To: Design
From: Engineering manager
Subject: Kick-off, wooden corkscrew

We need a wooden hand corkscrew for gift and souvenir shops. Buyers like turned wood, but many can't tug out a tight cork. Ours must do it without an arm's pull, and a beginner must get it in straight. Plan for 20,000 a year.

**Bottles and corks**
- Bottle lips are 27 to 30 mm across, with a bore of about 18.5 mm.
- Corks are 24 mm across when free, and 38, 45 or 49 mm long. All must come fully out.
- A tight cork resists with 400 N as it starts. Drawing it may take no more than 35 N from the fingers on each side of a handle.
- Drawing the longest cork may take no more than 10 turns, if it is done by turning.
- If the user lets go halfway, the cork must stay where it is.

**Strength and life**
- Allow for 1.5 N m on whatever enters the cork, and 2.5 N m on whatever draws it.
- Expect 1,000 corks over its life, with damp hands, spilt wine and changing kitchen humidity. It won't go in a dishwasher. No metal may rust.

**Size, mass and price**
- It goes into a gift box of 200 x 85 x 50 mm inside, and must fit with its point guarded.
- It may weigh 125 g at most, for postage.
- Works cost is to be 7 euros or less, unboxed.

**Who makes it**
We are a wood turnery with sawing, turning, routing, drilling, sanding and finishing. Our small metal shop does machining, tube and wire work, grinding and pressing. Outside suppliers offer castings, mouldings, stampings, springs, heat treatment, plating and standard hardware.

Please bring a layout, with the sums behind it and a plain list of anything that falls short.

---

**Turning instead of tugging**

The hard number is 400 N at the start of the draw. With 35 N from each side of a handle I have 70 N, so I need a gain of nearly six in force, over a stroke that clears a 49 mm cork. I set the stroke at 50 mm.

Two levers with racks could do it. The hands would have to travel 50 x 400 / 70 = 286 mm, which over half a turn means arms 91 mm long. The teeth and pivots would have to be metal, and that is hard to pay for within 7 euros.

A single handle that keeps turning the worm until the cork climbs it is simpler. But the worm then turns in the cork under full load. An 11 mm worm pitch needs 400 x 0.011 / 2π = 0.7 N m for the lift, and up to 1.5 N m more for the cork's grip. With the fingers 31 mm from the axis, 2.2 N m is 35.5 N a side, and the handle's friction on the barrel comes on top, which is too much.

So I separate the two jobs. A small upper handle screws the worm in. A larger lower handle turns a hollow spindle, which climbs out of a barrel resting on the bottle and takes the worm with it. The worm's shaft runs freely through the spindle, so neither motion disturbs the other.

The spindle's thread is left-hand. Both handles then turn clockwise, and any friction between them during the lift drives the worm further into the cork. A right-hand thread would tend to unscrew it.

For the pitch I take 6 mm. The longest cork needs 49 / 6 = 8.2 turns; a 4 mm pitch would need more than 12. The thread is 20 mm over the crests and 16 mm at the roots, so its lead angle is atan(6 / 18π) = 6 degrees. On waxed wood, at a friction of 0.25, the friction angle is 14 degrees, and the spindle stays where it is left.

Lifting 400 N takes about 1.5 N m in the thread and 0.2 N m under the thrust sleeve. That 1.7 N m at 31 mm is 27 N a side. Worn wax sets the lower handle's span at 79.5 mm: at a friction of 0.35 the lift takes about 2.1 N m, which is 34 N at 31 mm, but would be 36 N at the 29 mm that a 75.5 mm span gives. With a 60 mm span the fingers would sit at about 23 mm and need 37 N even on fresh wax.

**A stroke, a cork and a thread in one barrel**

The mouth must centre lips of 27 to 30 mm. A cone from 33 to 25.5 mm takes them 5.7 to 9.9 mm deep. The chamber above it is 25.5 mm, so it admits a 24 mm cork and stops the glass. The spindle's foot rests 11.5 mm above the mouth, clear of the smallest lip by 1.6 mm. Adding a 4 mm collar and the 50 mm stroke puts the chamber's roof at 65.5 mm. The barrel is 84 mm long, so that one hand can hold it together with the neck, and 18.5 mm is left for thread: 3.1 turns.

For a straight start, the barrel should sit on the bottle before the worm touches the cork. The worm must therefore draw back 44 mm. If it did so below the spindle, the barrel would grow by about 45 mm and the closed length would pass 200 mm. Instead I bore an 11 mm pocket 58 mm up the spindle, and the coil slides into it. The slide is 45.4 mm. The closed length is 165.6 mm.

The pocket leaves 2.5 mm of wood under the thread roots. At 2.5 N m the torsion there is 2,500 / 625 mm³ = 4 MPa, where dry beech takes about 10 in shear along the grain. The thread's notches and damp aren't in that sum. A steel spindle of this size would be stronger, but its bored length alone would weigh about 76 g of the 125 g allowed. A metal thread insert would add cost for strength I don't need.

All four wooden pieces are beech. Boxwood would be denser and hold a finer thread, but beech is the cheaper choice for a 7 euro article. The threads have flat crests, since sharp ones crumble, and 0.5 mm of play on the diameter for swelling.

**Getting the turn into the wire**

The worm and its shaft are one 3.4 mm stainless 420 wire. The coil is 9.8 mm across, with 4.25 turns. At 1.5 N m the bending stress in the wire is 32T / πd³ = 389 MPa, too near what soft wire holds, so it is hardened after coiling. The tight coil raises the peak about 1.7 times, to 660 MPa, and hardened 420 yields at about 1,300.

The upper handle has to grip this wire. A cross hole through hardened wire is hard to drill and takes away most of the section. I press a 304 sleeve onto a ground shank instead, and pin the handle to the sleeve above the shank's end. The press fit carries 400 N along the shaft and 1,500 / 1.6 = 940 N around it, together 1,020 N. I estimate that it holds about 2,500 N at its loosest; that is to be tested.

The sleeve also lifts the worm. Directly on the lower ball it would press on 32 mm², at 12 MPa, and beech takes about 9 across the grain. An 11 mm brass washer brings that down to 4.8 MPa and gives the steel something to slip on.

**Making and building**

The barrel is bored, threaded and chamfered as a round blank, with bores that narrow from the mouth. Then its eight tapered flats are routed in pairs. The spindle is turned from dowel. The handles are turned with the grain along the arms, then faced and drilled across the ball. Outsides are varnished, the running thread is waxed and the spindle's tenon stays bare for glue. The sleeve and the stop ring are cut from tube of one outside diameter. I buy the washer, a 2 x 18 mm spring pin and a 4 x 10 mm lock pin.

The stop ring goes down the shaft onto the wire's knee, with retaining compound. The spindle is screwed up through the barrel from the mouth, so its 15.9 mm tenon has to pass the 16.5 mm thread core. The lower handle is glued on and the lock pin pressed in from the back. The worm goes up through the spindle, and the washer drops over the shaft. With the shaft slid up and held in a split collet, the sleeve is pressed on. The upper handle is glued over it and pinned.

**Against the brief**

- Lips of 27 to 30 mm: met.
- All corks fully out: met for 38 and 45 mm. For 49 mm the 50 mm of lift leaves only 1 mm for the cork's give on the worm, and needs the worm fully home, so that is to be tested. If it is too little, the stroke and the barrel must grow.
- 35 N a side: met at 27 N while the thread is waxed. Not shown if the wax wears off; at a guessed friction of 0.35 it is 2.1 / (2 x 0.031) = 34 N. That leaves only 1 N in hand, so the force is to be tested with the wax worn off. Above 35 N, the span must take some of the box's padding.
- Ten turns: met, 8.2.
- Stays put: met, 6 degrees against 14.
- 1.5 and 2.5 N m: the coil holds by the sums above; the threaded spindle when damp, the shank at the sleeve's foot, the press fit and the pinned joints are to be tested.
- Straight start by a beginner: to be tested. The shaft has 0.5 mm of play in its guide.
- 1,000 corks and humidity: to be tested.
- No rust: stainless steel and brass throughout; the hardened 420 is to be tested in wine.
- Box: met. With the spindle wound up the point sits 16 mm inside the mouth, and the length is 182 mm. The span is 79.5 mm, which leaves nearly 3 mm for padding at each end, and the barrel is 43 mm over its corners.
- Mass: met, at about 85 g.
- 7 euros at 20,000 a year: not costed. Shop times and suppliers' prices have to be gathered before release.

There are other weak spots. Over the last 5 mm of lift the spindle's relief enters the barrel's thread, and engagement falls to about 2¼ turns. A 45 mm cork is out by then, and even 400 N would shear the ridges at only 400 / (π x 16 x 4 x 2.25) = 0.9 MPa, so the barrel can stay short. The worm enters 40 to 44 mm, so it pierces a 38 mm cork unless the user stops a little over half a turn early. That stays open: it needs a mark on the shaft, which isn't in the model yet, or a note in the box. And the worm can't be replaced, since its sleeve is pressed, glued and pinned.

design.py (build123d, millimetres) builds the pieces and their assembly, and ends with product, the parts list, where each made piece names the folder of its shop programs. Its other words: bodies: what moves as one, the first standing still; joins: how the copies of a body hold; joints: a tree, each at 0 in the pose drawn; holds_by: the pair that keeps a setting, or hand, or load; stops: copies that meet at the end of a range; order: each copy with the way it comes from, and how far; show: about six seconds of the product at work; stands: false if it is held, hung or bolted down; carries: the load of its use; yearly: how many are made in a year; spec: the ratings, loads, sizes and flows of such a product; lead: screwed in along its way.

FILE: design.py
"""Double-action wooden corkscrew: the upper handle sinks the worm, the lower one draws the cork."""
from math import ceil, cos, radians, sin, sqrt, tan

from build123d import *


WOOD = "beech"
AMBER = "#dcb450 varnish"
ON_BASE = (Align.CENTER, Align.CENTER, Align.MIN)
DRILL_POINT = 118

# Lifting thread: left-hand, flat-crested, runs on hard wax
PITCH = 6
THREAD_D = 20
THREAD_ROOT_D = 16
THREAD_ANGLE = 60
THREAD_FLAT = 2  # width at the bottom of the groove
THREAD_PLAY = 0.5  # on the diameter, in the barrel
THREAD_LEAD_IN = 1
THREAD_START = 2  # where the spindle's groove crosses +x, under its shoulder
STROKE = 50  # for corks of 38, 45 and 49

# Barrel: origin in the mouth
BARREL_L = 84
FLATS = 8
FLATS_AT_MOUTH = 40.5
FLATS_AT_TOP = 30
RIM_D = 37
RIM_CHAMFER = 57  # degrees from the end face
TOP_D = 25
TOP_CHAMFER = 40
MOUTH_D = 36
SEAT_D, SEAT_DEPTH = 33, 12  # a steep cone behind the mouth's chamfer, for a bottle's lip of 27 to 30
CHAMBER_D = 25.5  # clears a 24 mm cork

# Spindle: origin in its foot
FOOT_HEIGHT = 11.5  # over the mouth when run down, clear of the smallest lip
COLLAR_D, COLLAR_H = 24.5, 4  # upper stop, and guide in the chamber
COLLAR_CHAMFER = 1.3  # room for the threading tool
RELIEF_W = 5
GUIDE_D = 3.9
POCKET_D, POCKET_DEPTH, POCKET_LEAD_IN = 11, 58, 1  # takes the worm as it slides up; its flat end is the stop
TENON_D, TENON_L, TENON_CHAMFER = 15.9, 16, 0.5  # passes the barrel's thread, and stays bare for the glue

# Handles: origin in the ball, arms along x
LOWER = dict(ball=29, span=79.5, neck=12.2, end=14.3, dome=1.5, blend=2.5)
UPPER = dict(ball=22.5, span=58, neck=11.8, end=13.2, dome=0.8, blend=1.2)
ARM_EDGE_R = 0.8
LOWER_UNDERSIDE = 8  # flats, from the ball's centre
LOWER_TOP = 12.6  # seat of the thrust washer
UPPER_UNDERSIDE = 10.3
SOCKET_D = 16  # for the tenon
SLEEVE_HOLE_D = 7.6

# Worm and shaft, of one wire: origin on the axis, level with the point
WIRE_D = 3.4
COIL_R = 3.2
COIL_PITCH = 11
COIL_TURNS = 4.25
POINT_DS, POINT_STEP = (0.6, 1.6, 2.4, 3, WIRE_D), 45  # the wire's diameter from the point on, at steps of so many degrees
KNEE_LEG, KNEE_RISE = 3.4, 6  # the wire's way from the coil to the axis
SHANK_D, SHANK_L = 3.23, 13.5  # the shaft's end, ground to u6, tight in the sleeve; it ends under the cross pin
SHANK_LEAD_IN, SHANK_LEAD_ANGLE = 0.8, 15

# Thrust sleeve and stop ring, of tube: origin in the foot. The sleeve is the shaft's hub: it passes on the washer's thrust and the cross pin's torque
TUBE_D = 7.5
SLEEVE_BORE = 3.2  # reamed H7
UNDER_PIN, OVER_PIN = 15, 4  # the sleeve's top bottoms in the upper ball, which brings the pin's holes level
RING_BORE, RING_L = 3.5, 3
RING_Z = 55  # over the point: the ring sits on the knee, and keeps it out of the guide

# Bought parts
WASHER_BORE, WASHER_D, WASHER_H = 3.7, 11, 0.8  # ISO 7093 M3.5, brass
PIN_D, PIN_L, PIN_WALL = 2, 18, 0.4  # ISO 8752 spring pin, hardened stainless, as fitted (2.3 when free)
LOCK_D, LOCK_L, LOCK_HOLE = 4, 10, 3.9  # ISO 2338 pin, stainless, tight in the wood
PIN_SUNK, LOCK_SUNK, PIN_CHAMFER = 1, 0.5, 0.3  # both pins go in from the back

WORM_OUT = 29  # the point under the mouth
LOWER_TURN, UPPER_TURN = 6, -3
POINT_TURN = 115  # from the upper handle's arm to the point

# Sizes and heights that follow
SHOULDER = BARREL_L - FOOT_HEIGHT
SPINDLE_L = SHOULDER + TENON_L
CHAMBER_DEPTH = FOOT_HEIGHT + COLLAR_H + STROKE
MOUTH_CHAMFER = (MOUTH_D - SEAT_D) / 2
SLEEVE_L = UNDER_PIN + OVER_PIN
LIFT = PITCH * (1 / 2 - LOWER_TURN / 360) + THREAD_START  # the spindle's groove lies on the barrel's crest
SPINDLE_Z = WORM_OUT + FOOT_HEIGHT + LIFT
LOWER_Z = WORM_OUT + BARREL_L + LIFT + LOWER_UNDERSIDE
WASHER_Z = LOWER_Z + LOWER_TOP
SLEEVE_Z = WASHER_Z + WASHER_H
UPPER_Z = SLEEVE_Z + UNDER_PIN
WORM_SLIDE = SPINDLE_Z + POCKET_DEPTH - RING_Z - RING_L


def slope(degrees):
    return tan(radians(degrees))


def thread_grooves(bottom_d, open_d, flat, top, length):
    """Turns of a left-hand groove that crosses +x at the height top and runs down for length."""
    wide = flat + abs(open_d - bottom_d) * slope(THREAD_ANGLE / 2)
    with BuildPart() as turn:
        with BuildLine():
            Helix(PITCH, PITCH, bottom_d / 2, lefthand=True)
        with BuildSketch(Plane.XZ):
            Polygon((bottom_d / 2, -flat / 2), (open_d / 2, -wide / 2), (open_d / 2, wide / 2), (bottom_d / 2, flat / 2), align=None)
        sweep(is_frenet=True)
    return [Pos(0, 0, top - k * PITCH) * turn.part for k in range(ceil(length / PITCH) + 2)]


def pin_hole(d, from_y, depth, z=0):
    """A blind hole from the back, which ends in the drill's point."""
    with BuildPart() as hole:
        with BuildSketch(Plane.XY.offset(z)):
            end = from_y - depth
            Polygon((0, from_y), (0, end - d / 2 / slope(DRILL_POINT / 2)), (d / 2, end), (d / 2, from_y), align=None)
        revolve(axis=Axis((0, 0, z), (0, 1, 0)))
    return hole.part


def make_barrel():
    nut_r, out_r = (THREAD_ROOT_D + THREAD_PLAY) / 2, FLATS_AT_MOUTH * 0.6
    with BuildPart() as barrel:
        for z, across in ((0, FLATS_AT_MOUTH), (BARREL_L, FLATS_AT_TOP)):
            with BuildSketch(Plane.XY.offset(z)):
                RegularPolygon(across / 2, FLATS, major_radius=False, rotation=180 / FLATS)
        loft(ruled=True)
        # chamfered ends, bottle seat, cork chamber and the thread's core
        with BuildSketch(Plane.XZ):
            Polygon((MOUTH_D / 2, 0), (RIM_D / 2, 0), (out_r, (out_r - RIM_D / 2) * slope(RIM_CHAMFER)),
                    (out_r, BARREL_L - (out_r - TOP_D / 2) * slope(TOP_CHAMFER)), (TOP_D / 2, BARREL_L),
                    (nut_r + THREAD_LEAD_IN, BARREL_L), (nut_r, BARREL_L - THREAD_LEAD_IN), (nut_r, CHAMBER_DEPTH),
                    (CHAMBER_D / 2, CHAMBER_DEPTH), (CHAMBER_D / 2, SEAT_DEPTH), (SEAT_D / 2, MOUTH_CHAMFER), align=None)
        revolve(axis=Axis.Z, mode=Mode.INTERSECT)
        for groove in thread_grooves(THREAD_D + THREAD_PLAY, THREAD_ROOT_D, THREAD_FLAT, BARREL_L, BARREL_L - CHAMBER_DEPTH):
            add(groove, mode=Mode.SUBTRACT)
    return barrel.part


def make_spindle():
    thread_from, thread_top = COLLAR_H + RELIEF_W, SHOULDER - THREAD_START
    with BuildPart() as spindle:
        with Locations((0, 0, thread_from)):
            Cylinder(THREAD_D / 2, SHOULDER - thread_from, align=ON_BASE)
        chamfer(spindle.edges().sort_by(Axis.Z)[-1], THREAD_LEAD_IN)
        for groove in thread_grooves(THREAD_ROOT_D, THREAD_D + 1, THREAD_FLAT, thread_top, thread_top - thread_from):
            add(groove, mode=Mode.SUBTRACT)
        with Locations((0, 0, SHOULDER)):
            Cylinder(TENON_D / 2, TENON_L, align=ON_BASE)
        chamfer(spindle.edges().sort_by(Axis.Z)[-1], TENON_CHAMFER)
        # relief, stop collar and bores
        Cylinder(THREAD_ROOT_D / 2, thread_from, align=ON_BASE)
        Cylinder(COLLAR_D / 2, COLLAR_H, align=ON_BASE)
        chamfer(spindle.edges().filter_by_position(Axis.Z, COLLAR_H - 0.1, COLLAR_H + 0.1).sort_by(SortBy.LENGTH)[-1], COLLAR_CHAMFER)
        Cylinder(POCKET_D / 2, POCKET_DEPTH, align=ON_BASE, mode=Mode.SUBTRACT)
        chamfer(spindle.edges().group_by(Axis.Z)[0].sort_by(SortBy.LENGTH)[0], POCKET_LEAD_IN)
        Hole(GUIDE_D / 2)
        add(pin_hole(LOCK_HOLE, LOWER["ball"] / 2, LOCK_SUNK + LOCK_L, SHOULDER + LOWER_UNDERSIDE), mode=Mode.SUBTRACT)
    return spindle.part


def handle_outline(ball, span, neck, end, dome, blend):
    """Half section of a handle: a ball between two flared arms with domed ends."""
    root, rim = (sqrt(ball**2 - neck**2) / 2, neck / 2), (span / 2 - dome, end / 2)
    with BuildSketch() as outline:
        with BuildLine():
            TangentArc((span / 2, 0), rim, tangent=(0, 1))
            Line(rim, root)
            mirror(about=Plane.YZ)
            ThreePointArc(root, (0, ball / 2), (-root[0], root[1]))
            Line((-span / 2, 0), (span / 2, 0))
        make_face()
        fillet(outline.vertices().filter_by(lambda v: abs(abs(v.X) - root[0]) < 0.01), blend)
        fillet(outline.vertices().filter_by(lambda v: abs(abs(v.X) - rim[0]) < 0.01), ARM_EDGE_R)
    return outline.face()


def make_lower_handle():
    with BuildPart() as handle:
        revolve(handle_outline(**LOWER), Axis.X)
        split(bisect_by=Plane.XY.offset(-LOWER_UNDERSIDE), keep=Keep.TOP)
        split(bisect_by=Plane.XY.offset(LOWER_TOP), keep=Keep.BOTTOM)
        with Locations((0, 0, -LOWER_UNDERSIDE)):
            Cylinder(SOCKET_D / 2, TENON_L, align=ON_BASE, mode=Mode.SUBTRACT)
        Hole(GUIDE_D / 2)
        add(pin_hole(LOCK_HOLE, LOWER["ball"] / 2, LOCK_SUNK + LOCK_L), mode=Mode.SUBTRACT)
    return handle.part


def make_upper_handle():
    with BuildPart() as handle:
        revolve(handle_outline(**UPPER), Axis.X)
        split(bisect_by=Plane.XY.offset(-UPPER_UNDERSIDE), keep=Keep.TOP)
        with Locations((0, 0, -UPPER_UNDERSIDE)):
            Cylinder(SLEEVE_HOLE_D / 2, UPPER_UNDERSIDE + OVER_PIN, align=ON_BASE, mode=Mode.SUBTRACT)
        add(pin_hole(PIN_D, UPPER["ball"] / 2, PIN_SUNK + PIN_L), mode=Mode.SUBTRACT)
    return handle.part


def worm_path():
    """The coil, and the corners of the wire from the coil's end to the shank's shoulder."""
    coil = Edge.make_helix(COIL_PITCH, COIL_PITCH * COIL_TURNS, COIL_R).rotate(Axis.Z, POINT_TURN)
    knee = coil @ 1 + (coil % 1) * KNEE_LEG
    return coil, [coil @ 1, knee, Vector(0, 0, knee.Z + KNEE_RISE), Vector(0, 0, SLEEVE_Z)]


def shank_profile():
    """Radius and height along the shank, from its shoulder to the end of its lead-in."""
    r, top = SHANK_D / 2, SLEEVE_Z + SHANK_L
    return [(r, SLEEVE_Z), (r, top - SHANK_LEAD_IN), (r - SHANK_LEAD_IN * slope(SHANK_LEAD_ANGLE), top)]


def make_worm():
    coil, corners = worm_path()
    point = [k * POINT_STEP / 360 / COIL_TURNS for k in range(len(POINT_DS))]
    turns = [point[-1], *(k / COIL_TURNS for k in range(1, ceil(COIL_TURNS))), 1]
    with BuildPart() as worm:
        # the point is a round taper on the coil's own path
        for at, d in zip(point, POINT_DS):
            with BuildSketch(Plane(coil @ at, x_dir=coil.derivative_at(at, 2), z_dir=coil % at)):
                Circle(d / 2)
        loft()
        for start, end in zip(turns, turns[1:]):
            sweep(worm.faces().filter_by(GeomType.PLANE).sort_by(Axis.Z)[-1], coil.trim(start, end), is_frenet=True)
        with BuildLine() as shaft:
            FilletPolyline(*corners, radius=COIL_R)
        sweep(worm.faces().filter_by(GeomType.PLANE).sort_by(Axis.Z)[-1], shaft.wire())
        with BuildSketch(Plane.XZ):
            Polygon((0, SLEEVE_Z), *shank_profile(), (0, SLEEVE_Z + SHANK_L), align=None)
        revolve(axis=Axis.Z)
    return worm.part


def ring(d, bore, length):
    with BuildPart() as part:
        Cylinder(d / 2, length, align=ON_BASE)
        Hole(bore / 2)
    return part.part


def make_thrust_sleeve():
    with BuildPart() as sleeve:
        add(ring(TUBE_D, SLEEVE_BORE, SLEEVE_L))
        with Locations(Plane.XZ.shift_origin((0, 0, UNDER_PIN))):
            Hole(PIN_D / 2)
    return sleeve.part


def make_stop_ring():
    return ring(TUBE_D, RING_BORE, RING_L)


def make_thrust_washer():
    return ring(WASHER_D, WASHER_BORE, WASHER_H)


def pin(d, length, wall=None):
    with BuildPart() as part:
        Cylinder(d / 2, length, align=ON_BASE)
        chamfer(part.edges().filter_by(GeomType.CIRCLE), PIN_CHAMFER)
        if wall:
            Hole(d / 2 - wall)
    return part.part


def make_cross_pin():
    return pin(PIN_D, PIN_L, PIN_WALL)


def make_lock_pin():
    return pin(LOCK_D, LOCK_L)


if __name__ == "__main__":
    lower_place = Location((0, 0, LOWER_Z), (0, 0, LOWER_TURN))
    upper_place = Location((0, 0, UPPER_Z), (0, 0, UPPER_TURN))
    assembly = Compound(children=[
        Location((0, 0, WORM_OUT)) * make_barrel(),  # Barrel-1
        Location((0, 0, SPINDLE_Z), (0, 0, LOWER_TURN)) * make_spindle(),  # Spindle-1
        lower_place * make_lower_handle(),  # Lower handle-1
        lower_place * Location((0, LOWER["ball"] / 2 - LOCK_SUNK, 0), (90, 0, 0)) * make_lock_pin(),  # Lock pin-1
        Location((0, 0, 0), (0, 0, UPPER_TURN)) * make_worm(),  # Worm-1
        Location((0, 0, RING_Z)) * make_stop_ring(),  # Stop ring-1
        Location((0, 0, WASHER_Z)) * make_thrust_washer(),  # Thrust washer-1
        Location((0, 0, SLEEVE_Z), (0, 0, UPPER_TURN)) * make_thrust_sleeve(),  # Thrust sleeve-1
        upper_place * make_upper_handle(),  # Upper handle-1
        upper_place * Location((0, UPPER["ball"] / 2 - PIN_SUNK, 0), (90, 0, 0)) * make_cross_pin(),  # Cross pin-1
    ])

CORK_PULL = 400  # newtons
LIFT_TORQUE, WORM_TORQUE = 2.5, 1.5
DOWN, UP = -LIFT / PITCH * 360, (STROKE - LIFT) / PITCH * 360  # clockwise seen from above
SINK_TURNS = 4  # from the cork's top until the sleeve lands on the washer
LOWER_BACK, UPPER_BACK = ([-sin(radians(turn)), cos(radians(turn)), 0] for turn in (LOWER_TURN, UPPER_TURN))
product = {
    "name": "Double-action wooden corkscrew",
    "yearly": 20000,
    "pieces": {
        "Barrel": {"folder": "barrel", "material": WOOD, "finish": AMBER},
        "Spindle": {"folder": "spindle", "material": WOOD, "finish": WOOD},
        "Lower handle": {"folder": "lower_handle", "material": WOOD, "finish": AMBER},
        "Upper handle": {"folder": "upper_handle", "material": WOOD, "finish": AMBER},
        "Worm": {"folder": "worm", "material": "stainless steel 420", "finish": "steel"},
        "Thrust sleeve": {"folder": "thrust_sleeve", "material": "stainless steel 304", "finish": "steel"},
        "Stop ring": {"folder": "stop_ring", "material": "stainless steel 304", "finish": "steel"},
        "Thrust washer": {"bought": "washer ISO 7093 M3.5", "material": "brass C260", "finish": "brass"},
        "Cross pin": {"bought": f"spring pin ISO 8752 {PIN_D}x{PIN_L}, hardened", "material": "stainless steel 420", "finish": "steel"},
        "Lock pin": {"bought": f"ISO2338 {LOCK_D}x{LOCK_L}", "material": "stainless steel 303", "finish": "steel"},
    },
    "bodies": {
        "barrel": ["Barrel-1"],
        "spindle": ["Spindle-1", "Lower handle-1", "Lock pin-1", "Thrust washer-1"],  # the washer lies loose on the lower ball
        "worm": ["Worm-1", "Stop ring-1", "Thrust sleeve-1", "Upper handle-1", "Cross pin-1"],
    },
    "joins": [
        ["Spindle-1", "Lower handle-1", "glue"],  # wood glue on the bare tenon
        ["Lock pin-1", "Lower handle-1", "press"],
        ["Lock pin-1", "Spindle-1", "press"],
        ["Stop ring-1", "Worm-1", "glue"],  # retaining compound; the knee backs it
        ["Thrust sleeve-1", "Upper handle-1", "glue"],  # epoxy
        ["Thrust sleeve-1", "Worm-1", "press"],  # with the shaft slid up and held in a split collet over the washer
        ["Cross pin-1", "Thrust sleeve-1", "press"],
        ["Cross pin-1", "Upper handle-1", "press"],
    ],
    "joints": [
        {"name": "lift", "type": "screw", "on": "barrel", "moves": "spindle", "at": [0, 0, WORM_OUT + BARREL_L], "axis": [0, 0, -1],
         "pitch": -PITCH, "range": [DOWN, UP]},
        {"name": "worm", "type": "turn-slide", "on": "spindle", "moves": "worm", "at": [0, 0, WASHER_Z], "axis": [0, 0, 1],
         "range": [0, WORM_SLIDE], "holds_by": "hand"},
    ],
    "stops": [
        {"joint": "lift", "at": DOWN, "between": ["Lower handle-1", "Barrel-1"]},
        {"joint": "lift", "at": UP, "between": ["Spindle-1", "Barrel-1"]},
        {"joint": "worm.slide", "at": 0, "between": ["Thrust sleeve-1", "Thrust washer-1"]},
        {"joint": "worm.slide", "at": WORM_SLIDE, "between": ["Stop ring-1", "Spindle-1"]},
    ],
    "order": [
        {"group": "worm and ring", "steps": [{"put": ["Worm-1"]}, {"put": ["Stop ring-1"], "from": [0, 0, 1], "travel": 110}]},
        {"put": ["Barrel-1"]},
        {"put": ["Spindle-1"], "from": [0, 0, -1], "travel": SPINDLE_L + LIFT + FOOT_HEIGHT + 1, "lead": -PITCH, "at": [0, 0, 0]},
        {"put": ["Lower handle-1"], "from": [0, 0, 1], "travel": TENON_L + 2},
        {"put": ["Lock pin-1"], "from": LOWER_BACK, "travel": LOCK_L + 2},
        {"put": ["@worm and ring"], "from": [0, 0, -1], "travel": 135},
        {"put": ["Thrust washer-1"], "from": [0, 0, 1], "travel": 25},
        {"put": ["Thrust sleeve-1"], "from": [0, 0, 1], "travel": 25},
        {"put": ["Upper handle-1"], "from": [0, 0, 1], "travel": 20},
        {"put": ["Cross pin-1"], "from": UPPER_BACK, "travel": 22},
    ],
    "show": [
        {"move": {"lift": DOWN, "worm.slide": SINK_TURNS * COIL_PITCH, "worm.turn": DOWN}, "seconds": 0.8},
        {"move": {"worm.slide": 0, "worm.turn": DOWN - 360 * SINK_TURNS}, "seconds": 2},
        {"move": {"lift": UP, "worm.turn": UP - 360 * SINK_TURNS}, "seconds": 3.2},
    ],
    "stands": False,  # held in the hand
    "carries": [{"on": ["Worm-1"], "newtons": CORK_PULL}],
    "spec": {
        "size": [LOWER["span"], 40, 165],
        "grams": 100,
        "loads": [{"on": "Worm-1", "newtons": CORK_PULL, "way": [0, 0, -1], "at": [0, 0, WORM_OUT]},
                  {"joint": "lift", "newton_metres": LIFT_TORQUE}, {"joint": "worm.turn", "newton_metres": WORM_TORQUE}],
    },
}
